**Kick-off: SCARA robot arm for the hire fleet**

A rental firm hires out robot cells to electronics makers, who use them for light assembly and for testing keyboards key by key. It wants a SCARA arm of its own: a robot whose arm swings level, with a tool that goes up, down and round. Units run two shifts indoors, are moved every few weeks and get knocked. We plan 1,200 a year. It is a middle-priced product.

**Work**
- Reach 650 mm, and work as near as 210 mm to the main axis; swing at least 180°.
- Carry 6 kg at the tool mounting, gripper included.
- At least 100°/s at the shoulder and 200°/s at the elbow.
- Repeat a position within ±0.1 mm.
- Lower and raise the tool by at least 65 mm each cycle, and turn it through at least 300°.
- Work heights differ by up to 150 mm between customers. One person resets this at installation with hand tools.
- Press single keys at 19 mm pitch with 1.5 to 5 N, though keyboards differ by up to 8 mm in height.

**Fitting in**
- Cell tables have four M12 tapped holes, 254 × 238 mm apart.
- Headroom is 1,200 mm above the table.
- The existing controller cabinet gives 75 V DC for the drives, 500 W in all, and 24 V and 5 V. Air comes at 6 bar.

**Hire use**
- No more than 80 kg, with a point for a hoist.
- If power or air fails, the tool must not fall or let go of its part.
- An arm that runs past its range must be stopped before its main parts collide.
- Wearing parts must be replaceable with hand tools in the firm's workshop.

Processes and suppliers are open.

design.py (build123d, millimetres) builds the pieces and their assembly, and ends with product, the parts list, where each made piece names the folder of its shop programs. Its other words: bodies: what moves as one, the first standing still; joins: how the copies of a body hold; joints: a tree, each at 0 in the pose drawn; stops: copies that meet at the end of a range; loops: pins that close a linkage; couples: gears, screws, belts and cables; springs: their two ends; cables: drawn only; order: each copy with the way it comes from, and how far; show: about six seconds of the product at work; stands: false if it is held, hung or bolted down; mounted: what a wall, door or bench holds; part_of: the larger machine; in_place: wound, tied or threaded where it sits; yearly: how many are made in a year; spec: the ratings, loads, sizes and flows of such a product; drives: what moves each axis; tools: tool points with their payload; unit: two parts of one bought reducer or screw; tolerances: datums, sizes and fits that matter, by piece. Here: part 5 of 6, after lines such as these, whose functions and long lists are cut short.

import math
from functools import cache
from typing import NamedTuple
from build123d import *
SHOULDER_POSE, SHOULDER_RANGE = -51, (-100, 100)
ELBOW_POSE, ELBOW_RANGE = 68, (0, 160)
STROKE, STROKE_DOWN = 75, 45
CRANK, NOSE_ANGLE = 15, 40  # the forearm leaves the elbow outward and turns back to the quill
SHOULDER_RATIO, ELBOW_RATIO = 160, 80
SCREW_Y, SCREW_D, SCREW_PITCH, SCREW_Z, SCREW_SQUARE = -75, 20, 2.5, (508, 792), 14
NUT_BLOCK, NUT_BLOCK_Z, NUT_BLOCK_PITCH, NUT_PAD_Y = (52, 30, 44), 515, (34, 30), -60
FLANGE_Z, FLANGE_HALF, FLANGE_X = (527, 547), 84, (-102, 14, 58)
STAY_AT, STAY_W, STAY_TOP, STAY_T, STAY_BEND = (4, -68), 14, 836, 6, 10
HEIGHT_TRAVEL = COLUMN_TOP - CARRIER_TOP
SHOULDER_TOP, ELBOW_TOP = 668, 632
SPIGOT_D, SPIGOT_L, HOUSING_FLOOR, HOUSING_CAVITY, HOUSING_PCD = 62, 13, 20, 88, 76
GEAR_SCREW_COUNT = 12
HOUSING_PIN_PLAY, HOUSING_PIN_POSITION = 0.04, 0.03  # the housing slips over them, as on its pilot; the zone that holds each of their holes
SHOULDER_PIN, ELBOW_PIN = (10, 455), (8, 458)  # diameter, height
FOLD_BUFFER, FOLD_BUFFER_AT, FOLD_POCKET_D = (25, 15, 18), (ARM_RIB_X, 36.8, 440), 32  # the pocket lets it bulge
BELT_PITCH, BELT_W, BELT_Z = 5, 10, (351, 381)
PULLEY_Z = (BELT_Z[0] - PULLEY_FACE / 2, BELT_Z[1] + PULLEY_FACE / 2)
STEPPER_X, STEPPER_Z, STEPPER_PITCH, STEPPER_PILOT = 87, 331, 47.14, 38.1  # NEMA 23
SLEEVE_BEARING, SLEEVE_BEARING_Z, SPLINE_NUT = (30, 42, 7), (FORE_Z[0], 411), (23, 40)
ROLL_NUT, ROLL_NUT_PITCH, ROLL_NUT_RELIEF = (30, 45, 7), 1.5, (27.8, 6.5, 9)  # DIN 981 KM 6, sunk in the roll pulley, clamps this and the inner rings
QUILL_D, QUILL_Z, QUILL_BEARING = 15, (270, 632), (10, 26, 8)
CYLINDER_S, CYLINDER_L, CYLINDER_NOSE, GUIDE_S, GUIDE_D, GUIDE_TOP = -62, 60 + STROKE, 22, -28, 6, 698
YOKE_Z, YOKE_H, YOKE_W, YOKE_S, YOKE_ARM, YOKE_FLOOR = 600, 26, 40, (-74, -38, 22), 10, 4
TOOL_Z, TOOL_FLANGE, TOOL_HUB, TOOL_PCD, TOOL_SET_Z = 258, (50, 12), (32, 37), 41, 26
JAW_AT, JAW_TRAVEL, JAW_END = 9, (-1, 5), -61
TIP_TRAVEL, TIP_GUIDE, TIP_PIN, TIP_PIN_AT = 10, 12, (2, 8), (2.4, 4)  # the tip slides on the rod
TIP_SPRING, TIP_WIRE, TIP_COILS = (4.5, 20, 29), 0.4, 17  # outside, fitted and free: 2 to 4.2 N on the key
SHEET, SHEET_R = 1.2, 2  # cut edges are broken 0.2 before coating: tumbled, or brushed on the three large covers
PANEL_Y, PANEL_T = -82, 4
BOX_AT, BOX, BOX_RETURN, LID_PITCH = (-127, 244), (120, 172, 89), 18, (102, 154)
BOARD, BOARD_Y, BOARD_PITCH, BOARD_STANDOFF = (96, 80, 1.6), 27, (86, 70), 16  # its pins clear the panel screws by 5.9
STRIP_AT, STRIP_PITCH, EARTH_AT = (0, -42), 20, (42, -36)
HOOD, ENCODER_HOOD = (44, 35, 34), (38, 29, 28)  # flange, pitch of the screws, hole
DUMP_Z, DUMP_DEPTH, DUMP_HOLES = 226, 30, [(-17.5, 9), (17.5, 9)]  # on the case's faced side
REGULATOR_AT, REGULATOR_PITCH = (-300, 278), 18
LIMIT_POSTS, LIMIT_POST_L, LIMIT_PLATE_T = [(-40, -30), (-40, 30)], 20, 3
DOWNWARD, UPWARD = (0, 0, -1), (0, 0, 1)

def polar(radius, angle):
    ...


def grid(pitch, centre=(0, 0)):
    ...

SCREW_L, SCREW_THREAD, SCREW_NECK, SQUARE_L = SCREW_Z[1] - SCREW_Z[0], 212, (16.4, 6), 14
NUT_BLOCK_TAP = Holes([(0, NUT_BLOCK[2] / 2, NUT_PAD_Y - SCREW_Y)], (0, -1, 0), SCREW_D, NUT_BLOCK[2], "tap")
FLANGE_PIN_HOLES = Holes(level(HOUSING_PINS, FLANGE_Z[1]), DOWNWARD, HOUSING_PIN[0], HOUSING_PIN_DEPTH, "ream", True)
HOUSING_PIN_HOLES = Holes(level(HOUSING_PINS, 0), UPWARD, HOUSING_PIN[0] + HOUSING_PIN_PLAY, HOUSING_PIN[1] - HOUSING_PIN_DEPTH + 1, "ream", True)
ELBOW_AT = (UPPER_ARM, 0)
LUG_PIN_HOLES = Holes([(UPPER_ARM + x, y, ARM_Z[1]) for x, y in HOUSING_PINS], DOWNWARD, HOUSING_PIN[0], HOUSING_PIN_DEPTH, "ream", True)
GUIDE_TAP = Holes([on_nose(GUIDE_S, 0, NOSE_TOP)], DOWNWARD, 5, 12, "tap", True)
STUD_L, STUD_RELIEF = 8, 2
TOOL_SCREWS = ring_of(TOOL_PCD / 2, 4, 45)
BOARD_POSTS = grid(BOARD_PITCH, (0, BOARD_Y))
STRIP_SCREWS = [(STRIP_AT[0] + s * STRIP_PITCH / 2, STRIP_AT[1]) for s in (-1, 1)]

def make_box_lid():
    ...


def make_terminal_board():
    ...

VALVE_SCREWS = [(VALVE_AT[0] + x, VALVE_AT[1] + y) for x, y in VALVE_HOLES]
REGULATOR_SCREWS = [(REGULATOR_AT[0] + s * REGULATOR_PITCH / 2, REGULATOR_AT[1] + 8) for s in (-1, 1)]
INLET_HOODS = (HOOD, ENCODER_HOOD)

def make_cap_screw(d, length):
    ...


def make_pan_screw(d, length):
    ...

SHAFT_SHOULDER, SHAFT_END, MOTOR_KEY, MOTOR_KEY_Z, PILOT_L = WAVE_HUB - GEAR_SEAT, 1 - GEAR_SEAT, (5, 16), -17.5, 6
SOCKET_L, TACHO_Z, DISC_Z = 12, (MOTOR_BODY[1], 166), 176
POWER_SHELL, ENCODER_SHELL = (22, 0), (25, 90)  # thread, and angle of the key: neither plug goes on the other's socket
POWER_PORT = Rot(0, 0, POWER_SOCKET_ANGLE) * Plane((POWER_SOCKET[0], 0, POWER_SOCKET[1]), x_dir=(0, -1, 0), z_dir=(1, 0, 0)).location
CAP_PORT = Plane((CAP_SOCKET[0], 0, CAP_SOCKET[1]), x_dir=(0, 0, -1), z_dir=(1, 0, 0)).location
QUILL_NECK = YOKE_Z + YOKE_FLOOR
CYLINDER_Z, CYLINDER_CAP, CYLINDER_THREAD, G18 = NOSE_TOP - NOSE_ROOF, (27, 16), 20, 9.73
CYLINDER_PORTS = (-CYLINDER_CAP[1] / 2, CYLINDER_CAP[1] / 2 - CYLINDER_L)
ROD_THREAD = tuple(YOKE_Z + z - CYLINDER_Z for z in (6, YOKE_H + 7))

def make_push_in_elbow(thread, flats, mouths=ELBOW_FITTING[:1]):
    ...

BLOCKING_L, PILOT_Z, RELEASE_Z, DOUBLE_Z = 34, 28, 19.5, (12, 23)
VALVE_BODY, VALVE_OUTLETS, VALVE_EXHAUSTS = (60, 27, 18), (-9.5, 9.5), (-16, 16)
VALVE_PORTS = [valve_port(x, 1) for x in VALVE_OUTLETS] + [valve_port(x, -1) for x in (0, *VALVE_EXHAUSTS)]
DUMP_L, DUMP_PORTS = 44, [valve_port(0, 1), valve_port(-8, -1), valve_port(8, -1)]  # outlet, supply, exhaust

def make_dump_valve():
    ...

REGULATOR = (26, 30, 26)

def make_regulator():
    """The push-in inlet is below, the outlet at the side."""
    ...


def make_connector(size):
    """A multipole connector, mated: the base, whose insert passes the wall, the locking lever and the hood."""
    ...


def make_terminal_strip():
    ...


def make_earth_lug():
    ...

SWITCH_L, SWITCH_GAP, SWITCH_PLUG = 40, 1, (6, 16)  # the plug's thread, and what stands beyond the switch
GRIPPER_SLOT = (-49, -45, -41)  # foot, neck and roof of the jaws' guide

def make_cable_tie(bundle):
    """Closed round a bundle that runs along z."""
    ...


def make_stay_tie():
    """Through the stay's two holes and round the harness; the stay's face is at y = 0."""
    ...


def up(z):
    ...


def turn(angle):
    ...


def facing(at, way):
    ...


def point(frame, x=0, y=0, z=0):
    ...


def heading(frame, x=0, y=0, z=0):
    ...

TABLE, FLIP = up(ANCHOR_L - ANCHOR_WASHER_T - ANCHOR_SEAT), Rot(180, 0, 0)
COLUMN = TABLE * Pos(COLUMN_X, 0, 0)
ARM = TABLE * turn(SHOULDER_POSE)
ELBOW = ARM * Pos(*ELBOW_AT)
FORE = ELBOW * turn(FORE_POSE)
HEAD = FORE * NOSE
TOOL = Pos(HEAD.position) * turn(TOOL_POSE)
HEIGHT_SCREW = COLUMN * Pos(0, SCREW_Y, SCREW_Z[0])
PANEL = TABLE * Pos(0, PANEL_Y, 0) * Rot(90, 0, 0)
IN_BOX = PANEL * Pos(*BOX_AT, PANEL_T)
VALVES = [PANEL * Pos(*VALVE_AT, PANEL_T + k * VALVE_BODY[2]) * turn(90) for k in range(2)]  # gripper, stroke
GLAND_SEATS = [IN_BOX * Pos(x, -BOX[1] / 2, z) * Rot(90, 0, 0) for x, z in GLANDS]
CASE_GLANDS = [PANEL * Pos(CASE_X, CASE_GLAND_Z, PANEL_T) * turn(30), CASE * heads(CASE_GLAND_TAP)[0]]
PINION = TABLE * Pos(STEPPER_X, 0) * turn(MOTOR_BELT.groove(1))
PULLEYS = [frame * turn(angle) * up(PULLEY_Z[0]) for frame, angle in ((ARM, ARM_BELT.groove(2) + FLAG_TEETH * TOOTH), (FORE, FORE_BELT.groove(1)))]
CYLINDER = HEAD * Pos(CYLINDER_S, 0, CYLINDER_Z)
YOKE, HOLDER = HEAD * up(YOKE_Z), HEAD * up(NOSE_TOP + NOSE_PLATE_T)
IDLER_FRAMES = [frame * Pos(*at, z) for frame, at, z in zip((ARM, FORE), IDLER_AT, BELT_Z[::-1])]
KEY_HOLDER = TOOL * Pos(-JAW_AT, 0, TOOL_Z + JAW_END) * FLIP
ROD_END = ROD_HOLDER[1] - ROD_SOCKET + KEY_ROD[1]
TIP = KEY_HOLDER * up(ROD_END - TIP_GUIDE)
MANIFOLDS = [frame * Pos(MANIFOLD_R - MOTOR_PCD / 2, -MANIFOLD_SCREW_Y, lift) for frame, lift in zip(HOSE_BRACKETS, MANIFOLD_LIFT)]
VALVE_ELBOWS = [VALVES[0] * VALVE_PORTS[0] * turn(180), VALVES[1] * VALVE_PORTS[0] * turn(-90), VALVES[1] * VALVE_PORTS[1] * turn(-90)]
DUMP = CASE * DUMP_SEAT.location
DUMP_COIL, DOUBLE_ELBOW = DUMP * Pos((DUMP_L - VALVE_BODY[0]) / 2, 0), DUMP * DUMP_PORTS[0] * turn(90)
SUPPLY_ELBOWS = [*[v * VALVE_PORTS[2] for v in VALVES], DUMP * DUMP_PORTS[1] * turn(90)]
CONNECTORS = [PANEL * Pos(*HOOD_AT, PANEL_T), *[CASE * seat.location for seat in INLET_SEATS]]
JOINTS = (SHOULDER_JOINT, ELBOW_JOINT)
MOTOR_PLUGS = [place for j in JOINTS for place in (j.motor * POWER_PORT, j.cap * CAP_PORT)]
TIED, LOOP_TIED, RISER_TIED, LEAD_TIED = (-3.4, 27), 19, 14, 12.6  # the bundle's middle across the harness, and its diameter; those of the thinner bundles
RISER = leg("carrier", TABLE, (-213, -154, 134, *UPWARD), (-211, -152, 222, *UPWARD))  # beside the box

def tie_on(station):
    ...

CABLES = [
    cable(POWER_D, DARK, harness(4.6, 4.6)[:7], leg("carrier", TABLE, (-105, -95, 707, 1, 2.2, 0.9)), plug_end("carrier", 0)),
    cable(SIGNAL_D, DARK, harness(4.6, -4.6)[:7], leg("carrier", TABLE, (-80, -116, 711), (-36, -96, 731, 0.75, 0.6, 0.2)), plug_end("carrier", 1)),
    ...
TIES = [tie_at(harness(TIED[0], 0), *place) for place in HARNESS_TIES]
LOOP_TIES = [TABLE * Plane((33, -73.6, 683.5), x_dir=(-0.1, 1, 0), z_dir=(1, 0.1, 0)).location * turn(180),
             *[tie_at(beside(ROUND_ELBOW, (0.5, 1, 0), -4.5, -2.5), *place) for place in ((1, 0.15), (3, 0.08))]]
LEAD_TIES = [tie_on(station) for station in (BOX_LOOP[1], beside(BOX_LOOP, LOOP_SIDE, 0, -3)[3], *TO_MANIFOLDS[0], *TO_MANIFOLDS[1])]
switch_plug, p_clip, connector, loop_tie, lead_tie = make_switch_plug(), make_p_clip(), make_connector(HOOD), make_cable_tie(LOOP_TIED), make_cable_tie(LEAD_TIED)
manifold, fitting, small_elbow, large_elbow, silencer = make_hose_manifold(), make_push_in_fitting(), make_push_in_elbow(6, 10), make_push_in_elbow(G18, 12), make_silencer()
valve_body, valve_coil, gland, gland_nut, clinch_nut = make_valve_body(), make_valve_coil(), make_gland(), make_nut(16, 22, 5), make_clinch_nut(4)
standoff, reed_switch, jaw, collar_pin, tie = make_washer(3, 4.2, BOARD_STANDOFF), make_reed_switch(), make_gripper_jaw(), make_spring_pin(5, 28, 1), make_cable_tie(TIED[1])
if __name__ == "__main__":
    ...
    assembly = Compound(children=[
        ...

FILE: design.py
        IN_BOX * Pos(0, BOARD_Y, BOARD_STANDOFF) * make_terminal_board(),  # Terminal board-1
        *[IN_BOX * Pos(*at, BOARD_STANDOFF + BOARD[2]) * make_pan_screw(3, 6) for at in BOARD_POSTS],  # Board screw
        IN_BOX * Pos(*STRIP_AT, SHEET) * make_terminal_strip(),  # Terminal strip-1
        *[IN_BOX * Pos(*at, SHEET + 4) * make_pan_screw(3, 10) for at in STRIP_SCREWS],  # Strip screw
        IN_BOX * Pos(*EARTH_AT, SHEET) * make_earth_lug(),  # Earth lug-1
        IN_BOX * Pos(*EARTH_AT, SHEET + 0.8) * make_pan_screw(4, 6),  # Earth screw-1
        *[seat * gland for seat in GLAND_SEATS + CASE_GLANDS],  # Gland
        *[seat * up(-SHEET) * FLIP * gland_nut for seat in GLAND_SEATS],  # Gland nut
        CASE_GLANDS[0] * up(-PANEL_T) * FLIP * gland_nut,  # Gland nut-7
        *[IN_BOX * Pos(*at, BOX[2] - SHEET) * FLIP * clinch_nut for at in grid(LID_PITCH)],  # Box clinch nut
        IN_BOX * up(BOX[2]) * make_box_lid(),  # Box lid-1
        *[IN_BOX * Pos(*at, BOX[2] + SHEET) * make_pan_screw(4, 8) for at in grid(LID_PITCH)],  # Box lid screw
        *[place * valve_body for place in VALVES],  # Valve
        DUMP * make_dump_valve(),  # Dump valve-1
        *[place * valve_coil for place in VALVES],  # Valve coil
        DUMP_COIL * valve_coil,  # Dump valve coil-1
        *[PANEL * Pos(*at, PANEL_T + 2 * VALVE_BODY[2]) * make_cap_screw(3, 40) for at in VALVE_SCREWS],  # Valve screw
        *[DUMP * Pos(*at, VALVE_BODY[2]) * make_cap_screw(3, 25) for at in DUMP_HOLES],  # Dump valve screw
        *[place * large_elbow for place in VALVE_ELBOWS],  # Valve elbow
        *[place * large_elbow for place in SUPPLY_ELBOWS],  # Supply elbow
        DOUBLE_ELBOW * make_push_in_elbow(G18, 12, DOUBLE_Z),  # Double elbow-1
        *[place * silencer for place in (*[v * port for v in VALVES for port in VALVE_PORTS[3:]], DUMP * DUMP_PORTS[2])],  # Silencer
        VALVES[0] * VALVE_PORTS[1] * silencer,  # Port plug-1
        PANEL * Pos(*REGULATOR_AT, PANEL_T) * make_regulator(),  # Regulator-1
        *[PANEL * Pos(*at, PANEL_T + REGULATOR[2]) * make_cap_screw(3, 30) for at in REGULATOR_SCREWS],  # Regulator screw
        CONNECTORS[0] * connector,  # Harness connector-1
        CONNECTORS[1] * connector,  # Controller connector-1
        CONNECTORS[2] * make_connector(ENCODER_HOOD),  # Encoder connector-1
        *[place * Pos(*at, 10) * make_cap_screw(4, 16) for place, (_, pitch, _) in zip(CONNECTORS, (HOOD, *INLET_HOODS)) for at in grid((pitch, pitch))],  # Connector screw
        *[place * tie for place in TIES],  # Cable tie
        *[place * loop_tie for place in LOOP_TIES],  # Loop tie
        *[place * lead_tie for place in LEAD_TIES],  # Lead tie
        tie_on(RISER[1]) * make_cable_tie(RISER_TIED),  # Riser tie-1
        TABLE * Pos(STAY_AT[0], -FLANGE_HALF - STAY_T) * make_stay_tie(),  # Stay tie-1
    ])


# ================================================================ the product
def made(name, material, finish, **more):
    return {name: {"folder": name.lower().replace(" ", "_"), "material": material, "finish": finish, **more}}


def standard(size, *names, **more):
    return {name: {"bought": size, **more} for name in names}


def unit(sold_as, name, material, finish, grams, *threads, **more):
    return {name: {"bought": sold_as, "material": material, "finish": finish, "grams": grams, **({"threads": list(threads)} if threads else {}), **more}}


def thread(male, d, pitch, z0, z1, frame=Location()):
    return {"male": male, "d": d, "pitch": pitch, "from": point(frame, z=z0), "to": point(frame, z=z1)}


def one(*names):
    return [f"{name}-1" for name in names]


def many(name, count, k=0):
    """The k-th lot of so many copies."""
    return [f"{name}-{k * count + i + 1}" for i in range(count)]


def lot(k, counts):
    return [copy for name, count in counts.items() for copy in many(name, count, k)]


def nth(k, *names):
    return [f"{name}-{k + 1}" for name in names]


def put(copies, way=UPWARD, travel=60):
    return {"put": copies, "from": list(way), "travel": travel}


def first(copies):
    return {"put": copies}


def group(name, way, travel, *steps):
    return [{"group": name, "steps": list(steps)}, put([f"@{name}"], way, travel)]


def hinge(name, on, moves, frame, z, **more):
    return {"name": name, "type": "hinge", "on": on, "moves": moves, "at": point(frame, z=z), "axis": list(UPWARD), **more}


def dowelled(holes, axis=(0, 0)):
    """A housing's joint: the face and the register are the datums of the two dowel holes, which are reamed in one set-up."""
    z, inside = holes.at[0][2], Vector(holes.way) * (holes.depth / 2)
    return {"datums": [point(Pos(*axis), y=-SPIGOT_D / 2 - 2, z=z), point(Pos(*axis), x=SPIGOT_D / 2, z=z - SPIGOT_L / 2)],
            "features": [{"at": point(Pos(at), *inside), "d": holes.d, "size": "H7", "position": HOUSING_PIN_POSITION} for at in holes.at]}


def slide(name, on, moves, at, axis, travel, **more):
    return {"name": name, "type": "slide", "on": on, "moves": moves, "at": at, "axis": list(axis), "range": list(travel), **more}


IVORY, BLACK, BLACKENED, ANODISED = "#e9e4d3 paint", "black paint", "blackened steel", "black anodised"
CAST_AL, BAR_AL, MILD, FREE_CUT, C45, DC01 = "aluminium A356", "aluminium 6061-T6", "mild steel S235", "free-cutting steel 11SMnPb30", "steel C45", "steel DC01"
ALLOY, S355, BELT, PALE_BELT = "alloy steel 42CrMo4", "structural steel S355", "polyurethane rubber", "#bdb9a6 plastic"
SERVO = "DC servo motor 200 W, 75 V, 3.6 A, 3000 rpm, 0.64 N m, with tachogenerator and 500 line encoder"
GEARS = (f"strain wave reducer, cup component set 32, {SHOULDER_RATIO} to 1, 137 N m", f"strain wave reducer, cup component set 32, {ELBOW_RATIO} to 1, 118 N m")
STEPPER = "two-phase hybrid stepper motor, NEMA 23 frame, 76 long, 24 V, 2.8 A, 1.9 N m"
BALL_SPLINE = "ball spline 15, hollow shaft 362 long, ground to f7, with machined ends, nut 23 x 40"
AIR_CYLINDER = "round air cylinder 20 x 75, extended rod, magnetic piston, 188 N at 6 bar"
GRIPPER = "pneumatic parallel gripper actuator, air cylinder bore 16, closed by its spring with 40 N, opened at 6 bar, 12 mm stroke"
VALVE = "5/2 air valve with 24 V DC 3 W solenoid, G1/8 ports, 8 bar"
DUMP_VALVE = "3/2 air valve, shut and venting without current, with 24 V DC 3 W solenoid, G1/8 ports, 8 bar"
QUILL_PAIR = "angular contact ball bearing 7000, 10 x 26 x 8, 30 degrees, sealed, of a pair that is matched back to back"
CONNECTOR = "multipole connector, 37 poles, 250 V, 13 A, keyed, square flange 44 and hood, {} in the base"
BEARING_STEEL, GROUND, G18_PITCH = "bearing steel 100Cr6", "ground steel", 0.907
SIDES = ("Shoulder", "Elbow")
SERVO_FIXED = {"Servo case": 1, "Servo front bearing": 1, "Servo rear bearing": 1, "Servo magnet": 4, "Servo brush": 4, "Tachogenerator": 1, "Encoder board": 1, "Encoder cap": 1}
SERVO_TURNING = {"Servo shaft": 1, "Servo armature": 1, "Encoder disc": 1}
MANIFOLD_SET = {"Hose manifold": 1, "Manifold screw": 2, "Corner screw": 4, "Manifold elbow": 3, "Manifold fitting": 3}
JOINT_FIXED = {"Housing pin": 2, "Housing screw": 6, "Screw seal": 6, "Grease plug": 1, "Joint seal": 1, "Upper bearing cup": 1, "Bearing ring": 1, "Lower bearing cup": 1, "Gear screw": GEAR_SCREW_COUNT,
               "Lower seal": 1, "Thin seal": 1, "Motor seal": 1, "Motor O-ring": 1, "Motor screw": 3, "Hose bracket screw": 1, "Motor plug": 1, "Encoder plug": 1, **SERVO_FIXED, **MANIFOLD_SET}
JOINT_MOVING = {"Upper bearing cone": 1, "Lower bearing cone": 1, "Preload shim": 1, "Long spacer": 1, "Sleeve O-ring": 1, "Cup screw": 8,
                "Pulley bearing inner ring": 2, "Idler bearing inner ring": 1, "Idler eccentric": 1, "Idler spacer": 1, "Idler screw": 1}
ROTOR = {"Motor key": 1, "Wave generator washer": 1, "Wave generator screw": 1, **SERVO_TURNING}
BOX_AND_VALVES = {"Panel spacer": 4, "Valve panel": 1, "Junction box": 1, "Panel screw": 4, "Board standoff": 4, "Terminal board": 1, "Board screw": 4, "Terminal strip": 1, "Strip screw": 2,
                  "Earth lug": 1, "Earth screw": 1, "Gland": 8, "Gland nut": 7, "Box clinch nut": 4, "Box lid": 1, "Box lid screw": 4, "Valve": 2, "Valve coil": 2, "Valve screw": 2,
                  "Dump valve": 1, "Dump valve coil": 1, "Dump valve screw": 2, "Valve elbow": 3, "Supply elbow": 3, "Double elbow": 1, "Connector case": 1, "Case screw": 4, "Silencer": 5, "Port plug": 1,
                  "Regulator": 1, "Regulator screw": 2, "Harness connector": 1, "Controller connector": 1, "Encoder connector": 1, "Connector screw": 12,
                  "Cable tie": len(TIES), "Loop tie": 1, "Lead tie": 3, "Riser tie": 1, "Stay tie": 1}
FRONT, NEAR, FAR = (1, 0, 0), (0, -1, 0), (0, 1, 0)


def sided(k, *names):
    return [f"{SIDES[k]} {name}-1" for name in names]


def bearing(name, k):
    return nth(k, f"{name} bearing inner ring", f"{name} bearing outer ring")


def pulley_steps(k):
    return group(f"{SIDES[k]} pulley", DOWNWARD, 80, first(nth(k, "Double pulley")), put(bearing("Pulley", 2 * k), DOWNWARD, 30), put(nth(k, "Long spacer"), travel=40),
                 put(bearing("Pulley", 2 * k + 1), travel=30), {"put": nth(k, "Belt ring"), "in_place": "wound"}, put(nth(k, "Pulley flange"), DOWNWARD, 10),
                 *[put(nth(3, "Pulley flange"), travel=10)] * (k == 0))


def idler_steps(k):
    return [*group(f"{SIDES[k]} idler", DOWNWARD, 50, first(nth(k, "Idler")), put(bearing("Idler", k), DOWNWARD, 20), put(nth(k, "Idler eccentric"), DOWNWARD, 30),
                   put(nth(k, "Idler spacer"), travel=20)), put(nth(k, "Idler screw"), DOWNWARD, 50)]


def lower_bearing_steps(k, spacer):
    return [put(nth(k, "Preload shim"), DOWNWARD, 80), put(spacer, DOWNWARD, 80),
            *group(f"{SIDES[k]} bearing ring", DOWNWARD, 80, first(nth(k, "Bearing ring")), put(nth(k, "Thin seal"), travel=20),
                   put(nth(k, "Lower bearing cup", "Lower bearing cone"), DOWNWARD, 30), put(nth(k, "Lower seal"), DOWNWARD, 20))]


def housing_steps(k):
    plug = JOINTS[k].fixed * turn(JOINTS[k].housing.plug_angle)
    return [*group(f"{SIDES[k]} housing", UPWARD, 40, first(sided(k, "housing")), put(nth(k, "Joint seal"), DOWNWARD, 20),
                   put(nth(k, "Upper bearing cup", "Upper bearing cone"), travel=130), put(nth(k, "Grease plug"), heading(plug, x=1), 30)),
            put(many("Screw seal", 6, k), travel=120), put(many("Housing screw", 6, k), travel=150), put(sided(k, "shaft"), travel=360),
            put(sided(k, "pin"), heading(JOINTS[k].moving, y=1 - 2 * k), 110)]


def drive_steps(k):
    motor, block = JOINTS[k].motor, MANIFOLDS[k]
    return [put(sided(k, "circular spline", "flexspline"), travel=70), put(many("Gear screw", GEAR_SCREW_COUNT, k)), put(many("Cup screw", 8, k), travel=80),
            *group(f"{SIDES[k]} motor", UPWARD, 50, first(lot(k, {**SERVO_FIXED, **SERVO_TURNING})), put(nth(k, "Motor seal"), DOWNWARD, 40), put(nth(k, "Motor O-ring"), DOWNWARD, 40),
                   put(nth(k, "Motor key"), heading(motor, y=1), 20), put(sided(k, "wave generator"), DOWNWARD, 30),
                   put(nth(k, "Wave generator washer"), DOWNWARD, 20), put(nth(k, "Wave generator screw"), DOWNWARD, 20)),
            *group(f"{SIDES[k]} manifold", heading(block, x=1), 40, first(nth(k, "Hose manifold")), put(many("Manifold fitting", 3, k), DOWNWARD, 20),
                   put(many("Manifold elbow", 3, k), heading(block, x=-1), 20), put(sided(k, "hose bracket"), heading(block, x=-1), 30),
                   put(many("Manifold screw", 2, k), heading(block, x=-1), 30), put(many("Corner screw", 2, 2 * k), travel=15), put(many("Corner screw", 2, 2 * k + 1), DOWNWARD, 15)),
            put(many("Motor screw", 3, k), travel=24), put(nth(k, "Hose bracket screw"), travel=28),
            *[put(nth(k, plug), heading(MOTOR_PLUGS[2 * k + i], z=1), 12) for i, plug in enumerate(("Motor plug", "Encoder plug"))]]


product = {
    "name": "SCARA assembly robot, 650 mm reach",
    "yearly": 1200,
    "pieces": {
        **made("Base", "cast iron", IVORY), **made("Carrier", CAST_AL, IVORY), **made("Shoulder housing", CAST_AL, IVORY), **made("Elbow housing", CAST_AL, IVORY),
        **made("Upper arm", CAST_AL, IVORY),
        **made("Forearm", CAST_AL, IVORY, threads=[thread(False, 5, 0.8, 0, -GUIDE_TAP.depth, Pos(*GUIDE_TAP.at[0]))]),
        **made("Column", MILD, BLACKENED), **made("Column key", MILD, "zinc steel"), **made("Column plug", BAR_AL, ANODISED), **made("Screw bracket", MILD, BLACKENED),
        **made("Height screw", FREE_CUT, BLACKENED, threads=[thread(True, SCREW_D, SCREW_PITCH, 0, SCREW_THREAD)]),
        **made("Screw collar", FREE_CUT, BLACKENED),
        **made("Nut block", MILD, BLACKENED, threads=[thread(False, SCREW_D, SCREW_PITCH, 0, NUT_BLOCK[2], facing(NUT_BLOCK_TAP.at[0], NUT_BLOCK_TAP.way))]),
        **made("Cable stay", S355, "zinc steel"), **made("Bearing ring", BAR_AL, ANODISED),
        **made("Shoulder shaft", ALLOY, GROUND), **made("Elbow shaft", ALLOY, GROUND), **made("Shoulder sleeve", C45, GROUND), **made("Elbow sleeve", C45, GROUND),
        **made("Long spacer", FREE_CUT, BLACKENED), **made("Short spacer", FREE_CUT, BLACKENED), **made("End washer", FREE_CUT, BLACKENED), **made("Flag hub", FREE_CUT, BLACKENED),
        **made("Root spacer", FREE_CUT, BLACKENED), **made("Pulley spacer", FREE_CUT, BLACKENED),
        **made("Limit flag", DC01, "zinc steel"), **made("Limit plate", MILD, "zinc steel"), **made("Switch ring", MILD, "zinc steel"),
        **made("Elbow cam", DC01, BLACKENED), **made("Roll flag", DC01, "zinc steel"), **made("Shoulder buffer", "rubber NBR", "black rubber"), **made("Elbow buffer", "rubber NBR", "black rubber"),
        **made("Arm cover", DC01, IVORY), **made("Forearm plate", BAR_AL, IVORY), **made("Nose cover", DC01, IVORY), **made("Nose plate", BAR_AL, ANODISED),
        **made("Motor bracket", MILD, "zinc steel"), **made("Louvred cover", DC01, IVORY), **made("Cover lid", DC01, IVORY),
        **made("Double pulley", BAR_AL, ANODISED), **made("Roll pulley", BAR_AL, ANODISED), **made("Pulley flange", BAR_AL, ANODISED), **made("Idler", BAR_AL, ANODISED),
        **made("Idler eccentric", FREE_CUT, BLACKENED), **made("Idler spacer", FREE_CUT, BLACKENED), **made("Sleeve spacer", FREE_CUT, BLACKENED), **made("Outer spacer", FREE_CUT, BLACKENED),
        **made("Spline sleeve", FREE_CUT, BLACKENED, threads=[thread(True, ROLL_NUT[0], ROLL_NUT_PITCH, 0, ROLL_NUT_RELIEF[1])]),
        **made("Bush holder", FREE_CUT, BLACKENED), **made("Yoke", BAR_AL, ANODISED), **made("Yoke cap", BAR_AL, ANODISED), **made("Rod bush", FREE_CUT, BLACKENED),
        **made("Guide rod", ALLOY, BLACKENED, threads=[thread(True, 5, 0.8, -STUD_RELIEF, -STUD_L)]),
        **made("Tool flange", FREE_CUT, BLACKENED),
        **made("Rod holder", FREE_CUT, BLACKENED, threads=[thread(True, 5, 0.8, -STUD_RELIEF, -STUD_L)]), **made("Key rod", ALLOY, BLACKENED),
        **made("Rod tip", "acetal (POM)", "light grey plastic"), **made("Tip spring", "spring steel", "oiled spring steel"),
        **made("Shoulder hose bracket", MILD, BLACK), **made("Elbow hose bracket", MILD, BLACK), **made("Hose manifold", BAR_AL, ANODISED),
        **made("Valve panel", MILD, BLACK), **made("Junction box", DC01, IVORY), **made("Box lid", DC01, IVORY), **made("Terminal board", "FR4", "green plastic"),
        **made("Connector case", CAST_AL, IVORY),

        # all screws in the joints, belt drive and tool, and the roll nut, are set with threadlocker; the cup and gear screws are class 12.9
        **standard("ISO4762 M3x12", "Yoke cap screw"), **standard("ISO4762 M3x25", "Dump valve screw"), **standard("ISO4762 M3x30", "Regulator screw"), **standard("ISO4762 M3x40", "Valve screw"),
        **standard("ISO4762 M4x10", "Key screw"), **standard("ISO4762 M4x12", "Case screw", finish=BLACKENED), **standard("ISO4762 M4x16", "Connector screw"), **standard("ISO4762 M4x20", "Gripper screw", finish=BLACKENED),
        **standard("ISO4762 M5x10", "Limit plate screw"),
        **standard("ISO4762 M5x12", "Wave generator screw", "Motor bracket screw", "Stepper screw", "Manifold screw"),
        **standard("ISO4762 M5x16", "Stay screw", "Tool clamp screw", finish=BLACKENED), **standard("ISO4762 M5x25", "Gear screw", "Root screw"), **standard("ISO4762 M5x30", "Idler screw", finish=BLACKENED),
        **standard("ISO4762 M6x12", "Clip screw"), **standard("ISO4762 M6x35", "Panel screw", "Housing screw", "Nut block screw", finish=BLACKENED),
        **standard("ISO4762 M8x20", "End screw", "Motor screw", "Cup screw", finish=BLACKENED),
        **standard("ISO4762 M8x25", "Bracket screw", "Hose bracket screw", "Flag screw", finish=BLACKENED),
        **standard("ISO4762 M10x40", "Arm clamp screw", finish=BLACKENED), **standard("ISO4762 M10x50", "Clamp bolt", finish=BLACKENED),
        **standard("ISO7380 M4x8", "Arm cover screw", "Nose cover screw", "Cover screw", "Cam screw", "Roll flag screw", finish=BLACKENED), **standard("ISO7380 M4x12", "Plate screw"),
        **standard("ISO7380 M5x25", "Buffer screw", finish=BLACKENED),
        **standard("ISO7045 M3x6", "Board screw"), **standard("ISO7045 M3x6", "Corner screw", finish=BLACKENED),
        **standard("ISO7045 M3x10", "Strip screw"), **standard("ISO7045 M4x6", "Earth screw"), **standard("ISO7045 M4x8", "Box lid screw"),
        **standard("ISO4026 M4x5", "Pinion screw"), **standard("ISO4026 M4x6", "Rod set screw"), **standard("ISO4026 M6x8", "Tool set screw"),
        **standard("ISO4026 M6x25", "Gib screw"), **standard("ISO4026 M8x25", "Ring set screw"), **standard("ISO4026 M8x40", "Transport screw"), **standard("ISO4017 M12x70", "Anchor bolt", hosted=True),
        **standard("ISO7089 M5", "Buffer washer", finish=BLACKENED), **standard("ISO7089 M8", "Rod washer"), **standard("ISO7089 M10", "Clamp washer", finish=BLACKENED),
        **standard("ISO4035 M6", "Gib nut"), **standard("ISO4035 M8", "Rod nut", "Transport nut"), **standard("ISO4035 M8x1", "Switch nut", "Fold switch nut", "Roll switch nut"), **standard("ISO4035 M10", "Quill nut"),
        **standard("ISO2338 3x20", "Flag pin"), **standard("ISO2338 4x10", "Tool pin"), **standard("ISO2338 8x12", "Clock pin"), **standard("ISO2338 8x20", "Housing pin"),
        **standard("CLINCH M4", "Lid clinch nut", "Box clinch nut"), **standard("CLINCH M5", "Bracket clinch nut"),
        **standard("STANDOFF M3x16", "Board standoff"), **standard("GLAND M16", "Gland"),
        **standard("ORING 106x2", "Motor O-ring"), **standard("ORING 30x1.5", "Sleeve O-ring"), **standard("ORING 6x1.5", "Air O-ring"),
        **standard("BEARING 6005", "Pulley bearing inner ring", "Pulley bearing outer ring"), **standard("BEARING 6001", "Idler bearing inner ring", "Idler bearing outer ring"),

        **unit("large or penny washer ISO7093 M12, 37 x 3, zinc steel", "Anchor washer", "steel", "zinc steel", 22),
        **unit("slotted spring pin ISO 8752 2 x 8, heavy duty, 2.82 kN", "Tip pin", "spring steel", "oiled spring steel", 0.12),
        **unit("slotted spring pin ISO 8752 5 x 28, heavy duty, 17.54 kN", "Collar pin", "spring steel", "oiled spring steel", 2.6),
        **unit("slotted spring pin ISO 8752 8 x 85, heavy duty, 42.76 kN", "Plug pin", "spring steel", "oiled spring steel", 20),
        **unit("slotted spring pin ISO 8752 8 x 60, heavy duty, 42.76 kN", "Elbow pin", "spring steel", "oiled spring steel", 14),
        **unit("slotted spring pin ISO 8752 10 x 80, heavy duty, 70.16 kN", "Shoulder pin", "spring steel", "oiled spring steel", 31),
        **unit("bearing lock nut DIN 981 KM 6, M30 x 1.5, 45 x 7", "Roll nut", "steel", BLACKENED, 43, thread(False, ROLL_NUT[0], ROLL_NUT_PITCH, 0, ROLL_NUT[2])),
        **unit("spiral retaining ring (circlip of two turns, without gap or lugs) for a 60 shaft, groove 57 x 1.6", "Belt ring", "spring steel", "oiled spring steel", 10, flexible=True),
        **unit("shim ring 25 x 35 x 1, steel, DIN 988", "Preload shim", "steel", "bright steel", 3.7),
        **unit("bonded seal M6, 6.7 x 11 x 1, nitrile, 400 bar", "Screw seal", "zinc steel", "zinc steel", 0.35),
        **unit("penny washer M5, 20 x 1.2, zinc steel", "Wave generator washer", "steel", "zinc steel", 2.8),
        **unit("shim ring 10 x 16 x 1, steel, DIN 988", "Quill shim", "steel", "bright steel", 1),
        **unit("aluminium round spacer M6 x 20, plain, outside 12", "Panel spacer", "aluminium", "aluminium", 4.4),
        **unit("eye bolt DIN580 M8, 140 kg, steel C15E, zinc-plated", "Eye bolt", "forged steel C15E", "zinc steel", 47, thread(True, 8, 1.25, 0, -13)),
        **unit("brass pillar M5, male and female, 20 long", "Limit post", "brass", "brass", 9,
               thread(True, 5, 0.8, 0, -8), thread(False, 5, 0.8, LIMIT_POST_L, LIMIT_POST_L - 10)),
        **unit("oil filler plug M12 x 1.5 with seal, hexagon socket 6", "Grease plug", "pa6", "black plastic", 6, thread(True, 12, 1.5, 0, -7)),
        **unit("feather key DIN6885 A 5 x 5 x 16", "Motor key", C45, "bright steel", 3),
        **unit("feather key DIN6885 A 6 x 6 x 14", "Roll key", C45, "bright steel", 3.6),
        **unit("split rubber grommet for a 50 mm hole, 50 x 32, 6 mm panel", "Arm grommet", "rubber", "black rubber", 17),
        **unit("slit rubber grommet for a 20 mm hole, with four holes of 4, 6 mm panel", "Forearm grommet", "rubber", "black rubber", 4),
        **unit("cushioned steel cable clamp for a bundle of 25, 15 wide, for an M6 screw", "P-clip", "zinc steel", "zinc steel", 16),
        **unit("tapered rubber bump stop, 25 across and 15 high, on an M6 stud", "Fold buffer", "rubber", "black rubber", 16, thread(True, 6, 1, 0, -FOLD_BUFFER[2])),
        **unit("rotary shaft seal 32 x 47 x 7, type A, nbr", "Lower seal", "rubber", "black rubber", 14),
        **unit("rotary shaft seal 32 x 42 x 4, type G, nbr", "Thin seal", "rubber", "black rubber", 4),
        **unit("rotary shaft seal 35 x 52 x 7, type A, nbr", "Joint seal", "rubber", "black rubber", 18),
        **unit("rotary shaft seal 15 x 26 x 7, type A, nbr", "Motor seal", "rubber", "black rubber", 5),
        **unit("taper roller bearing 32006, 30 x 55 x 17", "Upper bearing cup", BEARING_STEEL, GROUND, 56),
        **unit("taper roller bearing 32006, 30 x 55 x 17", "Upper bearing cone", BEARING_STEEL, GROUND, 114),
        **unit("taper roller bearing 32005, 25 x 47 x 15", "Lower bearing cup", BEARING_STEEL, GROUND, 36),
        **unit("taper roller bearing 32005, 25 x 47 x 15", "Lower bearing cone", BEARING_STEEL, GROUND, 74),
        **unit("thin section bearing 30 x 42 x 7, radial, 2.9 kN", "Sleeve bearing inner ring", BEARING_STEEL, GROUND, 10),
        **unit("thin section bearing 30 x 42 x 7, radial, 2.9 kN", "Sleeve bearing outer ring", BEARING_STEEL, GROUND, 15),
        **unit(QUILL_PAIR, "Quill bearing inner ring", BEARING_STEEL, GROUND, 6), **unit(QUILL_PAIR, "Quill bearing outer ring", BEARING_STEEL, GROUND, 13),
        **unit("sintered bronze bush 15 x 21 x 15", "Quill bush", "sintered bronze", "bronze", 17),
        **{name: entry for side, gear in zip(SIDES, GEARS) for name, entry in {
            **unit(gear, f"{side} circular spline", "cast iron", "grey steel", 445), **unit(gear, f"{side} flexspline", "alloy steel", "bright steel", 178),
            **unit(gear, f"{side} wave generator", "bearing steel", "bright steel", 267)}.items()},
        **unit(SERVO, "Servo case", "aluminium and steel", BLACK, 1900, thread(True, POWER_SHELL[0], 1.5, 0, SOCKET_L, POWER_PORT)),
        **unit(SERVO, "Servo front bearing", BEARING_STEEL, GROUND, 45), **unit(SERVO, "Servo rear bearing", BEARING_STEEL, GROUND, 32),
        **unit(SERVO, "Servo magnet", "ferrite", "dark grey plastic", 160), **unit(SERVO, "Servo brush", "graphite", "dark grey plastic", 10),
        **unit(SERVO, "Servo shaft", C45, GROUND, 300, thread(False, 5, 0.8, SHAFT_END, SHAFT_END + 13)),
        **unit(SERVO, "Servo armature", "laminated steel and copper", "copper", 1100), **unit(SERVO, "Tachogenerator", "steel and copper", "zinc steel", 170),
        **unit(SERVO, "Encoder disc", "glass", "chrome", 6), **unit(SERVO, "Encoder board", "FR4", "green plastic", 14),
        **unit(SERVO, "Encoder cap", "aluminium", BLACK, 110, thread(True, ENCODER_SHELL[0], 1.5, 0, SOCKET_L, CAP_PORT)),

        **unit("keyed right-angle circular plug, shell 14, 3 poles, 250 V, 13 A, with cable clamp", "Motor plug", "aluminium", "#23251f paint", 60, thread(False, POWER_SHELL[0], 1.5, 2, SOCKET_L)),
        **unit("keyed right-angle circular plug, shell 16, 10 poles, 250 V, 5 A, with cable clamp and boot", "Encoder plug", "aluminium", "#23251f paint", 62, thread(False, ENCODER_SHELL[0], 1.5, 2, SOCKET_L)),
        **unit(STEPPER, "Stepper", "laminated steel", BLACK, 780), **unit(STEPPER, "Stepper rotor", "steel", GROUND, 270),
        **unit("timing pulley T5, 16 teeth, 10 mm belt, bore 8", "Pinion", "aluminium 6061", "aluminium", 19, thread(False, 4, 0.7, 4, 9, facing((0, 0, 3), FRONT))),
        **unit("timing belt T5, 10 wide, endless, 315 long, 63 teeth", "Motor belt", BELT, PALE_BELT, 8, flexible=True),
        **unit("timing belt T5, 10 wide, endless, 1000 long, 200 teeth", "Arm belt", BELT, PALE_BELT, 24, flexible=True),
        **unit("timing belt T5, 10 wide, endless, 700 long, 140 teeth", "Forearm belt", BELT, PALE_BELT, 17, flexible=True),
        **unit(BALL_SPLINE, "Quill", "hardened shaft steel", "dark steel", 429,
               thread(True, 10, 1.5, QUILL_NECK + 2 * QUILL_BEARING[2], QUILL_Z[1]), thread(False, 5, 0.8, QUILL_Z[1], QUILL_Z[1] - 7)),
        **unit(BALL_SPLINE, "Spline nut", BEARING_STEEL, GROUND, 70),
        **unit(AIR_CYLINDER, "Air cylinder", "stainless steel 304 and aluminium", "aluminium", 165, thread(True, CYLINDER_NOSE, 1.5, 0, CYLINDER_THREAD),
               *[thread(False, G18, G18_PITCH, 0, 7, facing((-CYLINDER_CAP[0] / 2, 0, z), FRONT)) for z in CYLINDER_PORTS]),
        **unit(AIR_CYLINDER, "Piston rod", "stainless steel", "chrome", 85, thread(True, 8, 1.25, *ROD_THREAD)),
        **unit("spring clip for a 21 mm barrel, with reed switch 24 V", "Reed switch", "pa6", "black plastic", 4, flexible=True),
        **unit("cylinder nose nut M22 x 1.5", "Cylinder nut", "steel", BLACKENED, 12, thread(False, CYLINDER_NOSE, 1.5, 0, 6)),
        **unit("in-line one-way flow control with slotted needle and lock nut, 4 mm plug-in stem, 4 mm tube, 10 bar", "Throttle", "brass and pbt", "nickel", 7),
        **unit("push-in run tee, 4 mm plug-in stem, 4 mm tube, 10 bar", "Pilot tee", "brass and pbt", "black plastic", 5),
        **unit("rotary push-in joint M5, 4 mm tube, straight, 10 bar", "Air swivel", "brass", "dark steel", 22, thread(True, 5, 0.8, 0, -5)),
        **unit(GRIPPER, "Gripper", "aluminium", ANODISED, 190, *[thread(False, 4, 0.7, 0, -10, Pos(*at)) for at in TOOL_SCREWS]),
        **unit(GRIPPER, "Gripper jaw", "steel", BLACKENED, 25, thread(False, 5, 0.8, JAW_END, JAW_END + 10)),
        **unit("push-in elbow M6, 4 mm tube, swivelling, 10 bar", "Manifold elbow", "brass and pbt", "black plastic", 7, thread(True, 6, 1, 0, -5)),
        **unit("push-in pneumatic fitting M6, 4 mm tube, straight, 10 bar", "Manifold fitting", "brass", "nickel", 8, thread(True, 6, 1, 0, -5)),
        **unit("push-in elbow G1/8, 4 mm tube, swivelling, 10 bar", "Valve elbow", "brass and pbt", "nickel", 9, thread(True, G18, G18_PITCH, 0, -5)),
        **unit("push-in elbow G1/8, 4 mm tube, swivelling, 10 bar", "Supply elbow", "brass and pbt", "nickel", 9, thread(True, G18, G18_PITCH, 0, -5)),
        **unit("push-in elbow G1/8 with two outlets, 4 mm tube, swivelling, 10 bar", "Double elbow", "brass and pbt", "nickel", 16, thread(True, G18, G18_PITCH, 0, -5)),
        **unit("blocking elbow G1/8, pilot-operated non-return with hand release, 4 mm tube, 10 bar", "Blocking elbow", "brass and pbt", "nickel", 26, thread(True, G18, G18_PITCH, 0, -5)),
        **unit("flat sintered silencer G1/8", "Silencer", "sintered bronze", "brass", 6, thread(True, G18, G18_PITCH, 0, -6)),
        **unit("blanking plug G1/8", "Port plug", "brass", "nickel", 7, thread(True, G18, G18_PITCH, 0, -6)),
        **unit(VALVE, "Valve", "aluminium", ANODISED, 58, *[thread(False, G18, G18_PITCH, 0, -8, port) for port in VALVE_PORTS]),
        **unit(VALVE, "Valve coil", "pa6 over copper", "black plastic", 63),
        **unit(DUMP_VALVE, "Dump valve", "aluminium", ANODISED, 44, *[thread(False, G18, G18_PITCH, 0, -8, port) for port in DUMP_PORTS]),
        **unit(DUMP_VALVE, "Dump valve coil", "pa6 over copper", "black plastic", 63),
        **unit("miniature air regulator 1 to 8 bar, push-in 6 mm inlet and 4 mm outlet", "Regulator", "pbt", "dark grey plastic", 50),
        **unit(CONNECTOR.format("sockets"), "Harness connector", "aluminium and pc", BLACK, 140), **unit(CONNECTOR.format("pins"), "Controller connector", "aluminium and pc", BLACK, 140),
        **unit("multipole connector, 24 poles, 60 V, 3 A, keyed, square flange 38 and hood, pins in the base", "Encoder connector", "aluminium and pc", BLACK, 105),
        **unit("gland locknut M16 x 1.5, nylon", "Gland nut", "pa6", "light grey plastic", 1.3, thread(False, 16, 1.5, 0, 5)),
        **unit("terminal strip, 6 poles, 4 mm2, 450 V, 32 A", "Terminal strip", "pa6 and brass", "white plastic", 23),
        **{name: entry for tie in ("Cable tie", "Loop tie", "Lead tie", "Riser tie", "Stay tie")
           for name, entry in unit("nylon cable tie, 3.6 wide", tie, "pa66", "white plastic", 0.7, flexible=True).items()},
        **unit("ring terminal M4, 2.5 mm2, bare", "Earth lug", "copper", "tin", 1),
        **unit("inductive proximity switch M8 x 1, 40 long, 24 V DC, 200 mA, PNP, normally closed, 2 mm, for a plug", "Proximity switch", "brass", "nickel", 14, thread(True, 8, 1, 0, SWITCH_L)),
        **unit("keyed sensor plug M8, 3 poles, straight, 60 V, 3 A", "Switch plug", "brass and pur", "nickel", 4, thread(False, 8, 1, -SWITCH_PLUG[0], 0)),
    },
    "bodies": {
        "frame": one("Base"),
        "height screw": one("Height screw") + lot(0, {"Screw collar": 2, "Collar pin": 2}),
        "carrier": one("Carrier", "Transport screw", "Transport nut", "Gib screw", "Gib nut", "Nut block", "Cable stay", "Stay screw", "Shoulder buffer", "Ring set screw", "Limit plate", "Roll switch nut",
                       "Motor bracket", "Stepper", "Motor belt", "Louvred cover", "Cover lid")
        + lot(0, {"Clamp washer": 4, "Clamp bolt": 4, "Nut block screw": 4, "Buffer washer": 2, "Buffer screw": 2, "Limit post": 2, "Limit plate screw": 2,
                  "Proximity switch": 4, "Switch plug": 4, "Switch nut": 6, "Motor bracket screw": 2, "Stepper screw": 4, "Bracket clinch nut": 4, "Lid clinch nut": 2, "Cover screw": 4})
        + sided(0, "housing", "circular spline", "hose bracket") + lot(0, JOINT_FIXED) + lot(0, BOX_AND_VALVES),
        "shoulder rotor": sided(0, "wave generator") + lot(0, ROTOR),
        "upper arm": one("Upper arm", "Arm cover", "Limit flag", "Flag hub", "Flag pin", "Flag screw", "Switch ring", "Fold buffer", "Elbow buffer", "Arm belt", "Short spacer")
        + lot(0, {"Arm clamp screw": 3, "Arm cover screw": 4, "Arm grommet": 2, "P-clip": 2, "Clip screw": 2, "Fold switch nut": 2})
        + lot(1, {"Proximity switch": 4, "Switch plug": 4}) + many("Switch nut", 10)[6:] + many("Loop tie", 3)[1:] + nth(3, "Lead tie") + nth(2, "Long spacer") + nth(1, "Transport screw", "Transport nut")
        + sided(0, "shaft", "sleeve", "pin", "flexspline") + lot(0, JOINT_MOVING) + sided(1, "housing", "circular spline", "hose bracket") + lot(1, JOINT_FIXED),
        "elbow rotor": sided(1, "wave generator") + lot(1, ROTOR),
        "forearm": one("Forearm", "Forearm plate", "Nose cover", "Forearm grommet", "Forearm belt", "Bush holder", "Quill bush", "Guide rod", "Air cylinder", "Cylinder nut",
                       "Elbow cam", "End washer", "End screw", "Nose plate", "Root spacer", "Pulley spacer", "Outer spacer")
        + lot(0, {"Root screw": 3, "Plate screw": 4, "Nose cover screw": 4, "Cam screw": 2, "Sleeve bearing outer ring": 2, "Reed switch": 2, "Blocking elbow": 2, "Throttle": 2, "Pilot tee": 2})
        + sided(1, "shaft", "sleeve", "pin", "flexspline") + lot(1, JOINT_MOVING),
        "stepper rotor": one("Stepper rotor", "Pinion", "Pinion screw"),
        **{f"{side.lower()} pulley": lot(k, {"Double pulley": 1, "Pulley flange": 1, "Belt ring": 1, "Pulley bearing outer ring": 2})
           + (one("Roll flag", "Roll flag screw") + nth(3, "Pulley flange")) * (k == 0) for k, side in enumerate(SIDES)},
        **{name: nth(k, "Idler", "Idler bearing outer ring") for k, name in enumerate(("arm idler", "forearm idler"))},
        "sleeve": one("Spline sleeve", "Sleeve spacer", "Roll pulley", "Roll key", "Roll nut", "Spline nut") + nth(2, "Pulley flange") + many("Sleeve bearing inner ring", 2),
        "yoke": one("Yoke", "Yoke cap", "Piston rod", "Rod bush", "Rod washer") + lot(0, {"Rod nut": 2, "Quill bearing outer ring": 2, "Yoke cap screw": 4}),
        "quill": one("Quill", "Quill shim", "Quill nut", "Air swivel", "Tool flange", "Tool set screw", "Tool clamp screw", "Tool pin", "Gripper")
        + lot(0, {"Quill bearing inner ring": 2, "Air O-ring": 2, "Gripper screw": 4}),
        "rod jaw": one("Gripper jaw", "Rod holder", "Key rod", "Rod set screw", "Tip spring"),
        "tip": one("Rod tip", "Tip pin"),
        "free jaw": nth(1, "Gripper jaw"),
    },
    "joins": [
        ["Column-1", "Base-1", "press"], ["Plug pin-1", "Column plug-1", "press"], ["Clock pin-1", "Base-1", "press"],
        # each link is clamped last, when the end screw has drawn the stack together
        ["Shoulder pin-1", "Upper arm-1", "press"], ["Elbow pin-1", "Forearm-1", "press"], ["Upper arm-1", "Shoulder shaft-1", "clamp"], ["Forearm-1", "Elbow shaft-1", "clamp"],
        *[[pin, f"{link}-1", "press"] for k, link in enumerate(("Carrier", "Upper arm")) for pin in many("Housing pin", 2, k)], ["Flag pin-1", "Shoulder shaft-1", "press"],
        *[[pin, "Height screw-1", "press"] for pin in many("Collar pin", 2)],
        *[[*nth(k, name), *sided(k, "housing"), "press"] for k in range(2) for name in ("Joint seal", "Upper bearing cup")],
        *[[*nth(k, "Upper bearing cone"), *sided(k, "shaft"), "press"] for k in range(2)], ["Lower bearing cone-2", "Elbow shaft-1", "press"],
        *[[switch, "Air cylinder-1", "clamp"] for switch in many("Reed switch", 2)],
        ["Bearing ring-2", "Upper arm-1", "press"], *[[*nth(k, name, "Bearing ring"), "press"] for k in range(2) for name in ("Lower bearing cup", "Lower seal", "Thin seal")],
        *[[*nth(k, "Pulley flange", "Double pulley"), "press"] for k in range(2)], ["Pulley flange-3", "Roll pulley-1", "press"], ["Pulley flange-4", "Double pulley-1", "press"],
        *[[*nth(k, "Motor seal", "Servo case"), "press"] for k in range(2)],
        *[[ring, *nth(k, "Double pulley"), "press"] for k in range(2) for ring in many("Pulley bearing outer ring", 2, k)],
        *[[*nth(k, "Idler bearing outer ring", "Idler"), "press"] for k in range(2)],
        *[[*nth(k, stem, "Blocking elbow"), "press"] for k in range(2) for stem in ("Throttle", "Pilot tee")],  # pushed into its collet and seal
        ["Bush holder-1", "Forearm-1", "press"], ["Quill bush-1", "Bush holder-1", "press"],
        ["Tool flange-1", "Quill-1", "clamp"], ["Tool pin-1", "Tool flange-1", "press"], ["Tip pin-1", "Rod tip-1", "press"], ["Elbow buffer-1", "Upper arm-1", "glue"],
        ["Forearm grommet-1", "Forearm-1", "press"],
        *[[nut, "Motor bracket-1", "press"] for nut in many("Bracket clinch nut", 4)],
        *[[nut, "Cover lid-1", "press"] for nut in many("Lid clinch nut", 2)],
        *[[insert, "Junction box-1", "press"] for insert in lot(0, {"Box clinch nut": 4, "Board standoff": 4})],
    ],
    "joints": [
        hinge("height screw", "frame", "height screw", HEIGHT_SCREW, SCREW_L - 30, range=[-360 * HEIGHT_TRAVEL / SCREW_PITCH, 0]),
        slide("height", "frame", "carrier", point(COLUMN, z=420), UPWARD, (0, HEIGHT_TRAVEL), holds_by=["Nut block-1", "Height screw-1"]),
        hinge("shoulder", "carrier", "upper arm", TABLE, SHOULDER_PIN[1], range=[a - SHOULDER_POSE for a in SHOULDER_RANGE]),
        hinge("shoulder rotor", "carrier", "shoulder rotor", TABLE, SHOULDER_TOP + 70),
        hinge("elbow", "upper arm", "forearm", ELBOW, ELBOW_PIN[1], range=[a - ELBOW_POSE for a in ELBOW_RANGE]),
        hinge("elbow rotor", "upper arm", "elbow rotor", ELBOW, ELBOW_TOP + 70),
        hinge("roll", "forearm", "sleeve", HEAD, sum(SLEEVE_BEARING_Z) / 2, range=[-180, 180]),
        hinge("elbow pulley", "forearm", "elbow pulley", ELBOW, sum(BELT_Z) / 2),
        hinge("shoulder pulley", "upper arm", "shoulder pulley", TABLE, sum(BELT_Z) / 2),
        hinge("stepper rotor", "carrier", "stepper rotor", PINION, STEPPER_Z),
        hinge("arm idler", "upper arm", "arm idler", IDLER_FRAMES[0], 0),
        hinge("forearm idler", "forearm", "forearm idler", IDLER_FRAMES[1], 0),
        slide("stroke", "forearm", "yoke", point(CYLINDER), UPWARD, (STROKE_DOWN - STROKE, STROKE_DOWN)),
        slide("spline", "sleeve", "quill", point(HEAD, z=PULLEY_Z[0] + 20), UPWARD, (STROKE_DOWN - STROKE, STROKE_DOWN)),
        *[slide(name, "quill", name, point(TOOL, s * JAW_AT, 0, TOOL_Z + GRIPPER_SLOT[1]), heading(TOOL, s), JAW_TRAVEL) for name, s in (("rod jaw", -1), ("free jaw", 1))],
        slide("tip", "rod jaw", "tip", point(TIP, z=TIP_GUIDE / 2), UPWARD, (0, TIP_TRAVEL)),
    ],
    "springs": [{"copy": "Tip spring-1", "from": ["rod jaw", point(KEY_HOLDER, z=ROD_END)], "to": ["tip", point(KEY_HOLDER, z=ROD_END + TIP_SPRING[1])]}],
    "loops": [{"between": ["yoke", "quill"], "at": point(YOKE, z=YOKE_FLOOR + QUILL_BEARING[2]), "axis": list(UPWARD)}],
    "stops": [
        {"joint": "height", "at": 0, "between": ["Carrier-1", "Base-1"]}, {"joint": "height", "at": HEIGHT_TRAVEL, "between": ["Carrier-1", "Screw bracket-1"]},
        *[{"joint": "stroke", "at": at, "between": ["Piston rod-1", "Air cylinder-1"]} for at in (STROKE_DOWN - STROKE, STROKE_DOWN)],
        *[{"joint": name, "at": at, "between": [*nth(k, "Gripper jaw"), "Gripper-1"]} for k, name in enumerate(("rod jaw", "free jaw")) for at in JAW_TRAVEL],
        *[{"joint": "tip", "at": at, "between": ["Tip pin-1", "Key rod-1"]} for at in (0, TIP_TRAVEL)],
    ],
    "couples": [
        {"follows": "height", "drive": "height screw", "ratio": -SCREW_PITCH / 360, "between": ["Nut block-1", "Height screw-1"]},
        {"follows": "shoulder rotor", "drive": "shoulder", "ratio": -SHOULDER_RATIO, "between": sided(0, "wave generator", "flexspline"), "unit": True},
        {"follows": "elbow rotor", "drive": "elbow", "ratio": -ELBOW_RATIO, "between": sided(1, "wave generator", "flexspline"), "unit": True},
        {"follows": "elbow pulley", "drive": "roll", "between": ["Double pulley-2", "Roll pulley-1"], "belt": "Forearm belt-1"},
        {"follows": "shoulder pulley", "drive": "elbow pulley", "between": ["Double pulley-1", "Double pulley-2"], "belt": "Arm belt-1"},
        {"follows": "stepper rotor", "drive": "shoulder pulley", "between": ["Pinion-1", "Double pulley-1"], "belt": "Motor belt-1"},
        {"follows": "forearm idler", "drive": "roll", "between": ["Idler-2", "Roll pulley-1"], "belt": "Forearm belt-1"},
        {"follows": "arm idler", "drive": "elbow pulley", "between": ["Idler-1", "Double pulley-2"], "belt": "Arm belt-1", "crossed": True},
    ],
    "drives": [
        {"joint": "shoulder", "by": one("Servo case", "Servo shaft"), "rated": 66, "peak": 200, "speed": 112},
        {"joint": "elbow", "by": nth(1, "Servo case", "Servo shaft"), "rated": 35, "peak": 105, "speed": 225},
        {"joint": "roll", "by": one("Stepper", "Stepper rotor"), "rated": 1.4, "peak": 4, "speed": 210, "with": "elbow"},
        {"joint": "stroke", "by": one("Air cylinder", "Piston rod"), "rated": 158, "peak": 188, "speed": 200},
        # one piston moves both jaws together
        *[{"joint": name, "by": ["Gripper-1", *nth(k, "Gripper jaw")], "rated": 40, "peak": 40, "speed": 60} for k, name in enumerate(("rod jaw", "free jaw"))],
    ],
    "tools": [{"on": "Tool flange-1", "at": point(TOOL, z=TOOL_Z), "payload_kg": 6}],
    "tolerances": {"Carrier": dowelled(FLANGE_PIN_HOLES), "Upper arm": dowelled(LUG_PIN_HOLES, ELBOW_AT), **{f"{side} housing": dowelled(HOUSING_PIN_HOLES) for side in SIDES}},
    "cables": CABLES,
    "order": [
        first(one("Base")), put(many("Anchor washer", 4)), put(many("Anchor bolt", 4), travel=90), put(one("Clock pin"), (-1, 0, 0), 40),
        *group("column", UPWARD, 120, first(one("Column")), put(one("Column key"), (-1, 0, 0), 20), put(many("Key screw", 4), (-1, 0, 0), 20),
               put(one("Column plug"), travel=40), put(one("Plug pin"), NEAR, 100)),
        put(one("Carrier"), travel=510), put(many("Clamp washer", 4), NEAR, 20), put(many("Clamp bolt", 4), NEAR, 70), put(one("Gib screw"), FAR, 40), put(one("Gib nut"), FAR, 20),
        put(one("Nut block"), NEAR, 40), put(many("Nut block screw", 4), NEAR, 50), put(one("Eye bolt"), travel=30),
        *group("height screw", UPWARD, 60, first(one("Height screw")), put(nth(1, "Screw collar")), put(nth(1, "Collar pin"), FRONT, 40),
               put(one("Screw bracket")), put(one("Screw collar")), put(one("Collar pin"), FRONT, 40)),
        put(many("Bracket screw", 2), travel=40), put(one("Shoulder buffer"), FRONT, 20), put(many("Buffer washer", 2), FRONT, 20), put(many("Buffer screw", 2), FRONT, 40),
        put(one("Cable stay"), NEAR, 30), put(one("Stay screw"), travel=300), put(one("Transport screw"), travel=60), put(one("Transport nut"), travel=40), put(many("Housing pin", 2), travel=30),
        put(nth(3, "Proximity switch"), DOWNWARD, 50), put(one("Roll switch nut"), travel=30), put(nth(3, "Switch plug"), DOWNWARD, 20),

        *group("upper arm", heading(ARM, x=1), 150, first(one("Upper arm")), put(many("Arm grommet", 2), travel=20), put(many("Housing pin", 2, 1), travel=30),
               put(one("Fold buffer"), heading(ARM, y=1), 30), put(one("Elbow buffer"), heading(ARM, x=1), 60), put(many("P-clip", 2), DOWNWARD, 130), put(many("Clip screw", 2), DOWNWARD, 130),
               put(many("Proximity switch", 2, 3), travel=30), put(many("Fold switch nut", 2), travel=30), put(nth(1, "Transport screw"), travel=60), put(nth(1, "Transport nut"), travel=40), put(many("Switch plug", 2, 3), travel=20)),
        put(one("Shoulder sleeve"), travel=40), put(one("Sleeve O-ring"), travel=20), *housing_steps(0), put(one("Short spacer"), DOWNWARD, 90),
        *[{"put": one(name), "in_place": "threaded"} for name in ("Arm belt", "Motor belt")],  # slack, up through the open jaw and round the shaft's end; the pulley follows
        *pulley_steps(0), *lower_bearing_steps(0, nth(2, "Long spacer")), put(one("Ring set screw"), FAR, 40),
        put(one("Flag pin"), DOWNWARD, 30), put(one("Flag hub"), DOWNWARD, 30), put(one("Limit flag"), DOWNWARD, 20), put(one("Flag screw"), DOWNWARD, 30),
        put(many("Arm clamp screw", 3), heading(ARM, y=1), 80),
        {"put": one("Roll flag"), "path": [heading(PULLEYS[0], x=6), [0, 0, -4], heading(PULLEYS[0], x=60)]}, put(one("Roll flag screw"), heading(PULLEYS[0], x=1), 60),
        *drive_steps(0),

        *group("forearm", heading(FORE, x=1), 120, first(one("Forearm")), put(one("Elbow cam"), travel=20), put(many("Cam screw", 2), travel=20), put(one("Forearm grommet"), travel=20),
               *group("cylinder", DOWNWARD, 280, first(one("Air cylinder", "Piston rod")), put(many("Reed switch", 2), heading(HEAD, y=-1), 30),
                      put(many("Blocking elbow", 2), heading(HEAD, x=-1), 20), *[put(nth(k, "Throttle", "Pilot tee"), way, 15) for k, way in enumerate((DOWNWARD, UPWARD))]),
               put(one("Nose plate"), travel=120), put(one("Cylinder nut"), travel=120), put(one("Bush holder"), travel=35), put(one("Quill bush"), travel=30), put(one("Guide rod"), travel=20),
               *group("sleeve", DOWNWARD, 70, first(one("Spline sleeve")), put(bearing("Sleeve", 1), DOWNWARD, 80), put(one("Sleeve spacer", "Outer spacer"), DOWNWARD, 80),
                      put(bearing("Sleeve", 0), DOWNWARD, 40)),
               put(one("Quill", "Spline nut"), DOWNWARD, 300), {"put": one("Roll key"), "path": [heading(TOOL, x=6), [0, 0, -40]]},
               put(one("Forearm plate"), DOWNWARD, 110), put(many("Plate screw", 4), DOWNWARD, 20),
               *group("roll pulley", DOWNWARD, 110, first(one("Roll pulley")), put(nth(2, "Pulley flange"), DOWNWARD, 10)), put(one("Roll nut"), DOWNWARD, 90),
               put(one("Rod nut"), travel=30), put(one("Rod bush"), travel=30),
               *group("yoke", UPWARD, 110, first(one("Yoke")), put(bearing("Quill", 0), travel=30), put(bearing("Quill", 1), travel=30)),
               put(one("Rod washer"), travel=20), put(nth(1, "Rod nut"), travel=20), put(one("Quill shim"), travel=20), put(one("Quill nut"), travel=20), put(one("Yoke cap"), travel=20),
               put(many("Yoke cap screw", 4), travel=20), put(one("Air swivel"), travel=20),
               put(one("Nose cover"), heading(FORE, *polar(1, NOSE_ANGLE - 85)), 40),
               put(many("Nose cover screw", 2), heading(FORE, y=-1), 20), put(many("Nose cover screw", 2, 1), heading(HEAD, x=1), 20)),
        put(one("Elbow sleeve"), travel=30), put(nth(1, "Sleeve O-ring"), travel=20),
        *group("elbow switches", UPWARD, 30, first(one("Switch ring")), put(many("Proximity switch", 2, 2), travel=30), put(many("Switch nut", 2, 3), DOWNWARD, 30),
               put(many("Switch nut", 2, 4), travel=30), put(many("Switch plug", 2, 2), travel=20)),
        *housing_steps(1), *lower_bearing_steps(1, one("Root spacer")), put(one("Pulley spacer"), DOWNWARD, 70),
        *pulley_steps(1), put(one("End washer"), DOWNWARD, 20), put(one("End screw"), DOWNWARD, 30), put(many("Root screw", 3), heading(FORE, y=1), 45),
        *drive_steps(1),

        {"put": one("Forearm belt"), "in_place": "threaded"}, *idler_steps(1), *idler_steps(0),
        {"put": one("Arm cover"), "path": [[0, 0, -3], heading(ARM, y=-120)]}, put(many("Arm cover screw", 4), DOWNWARD, 120),
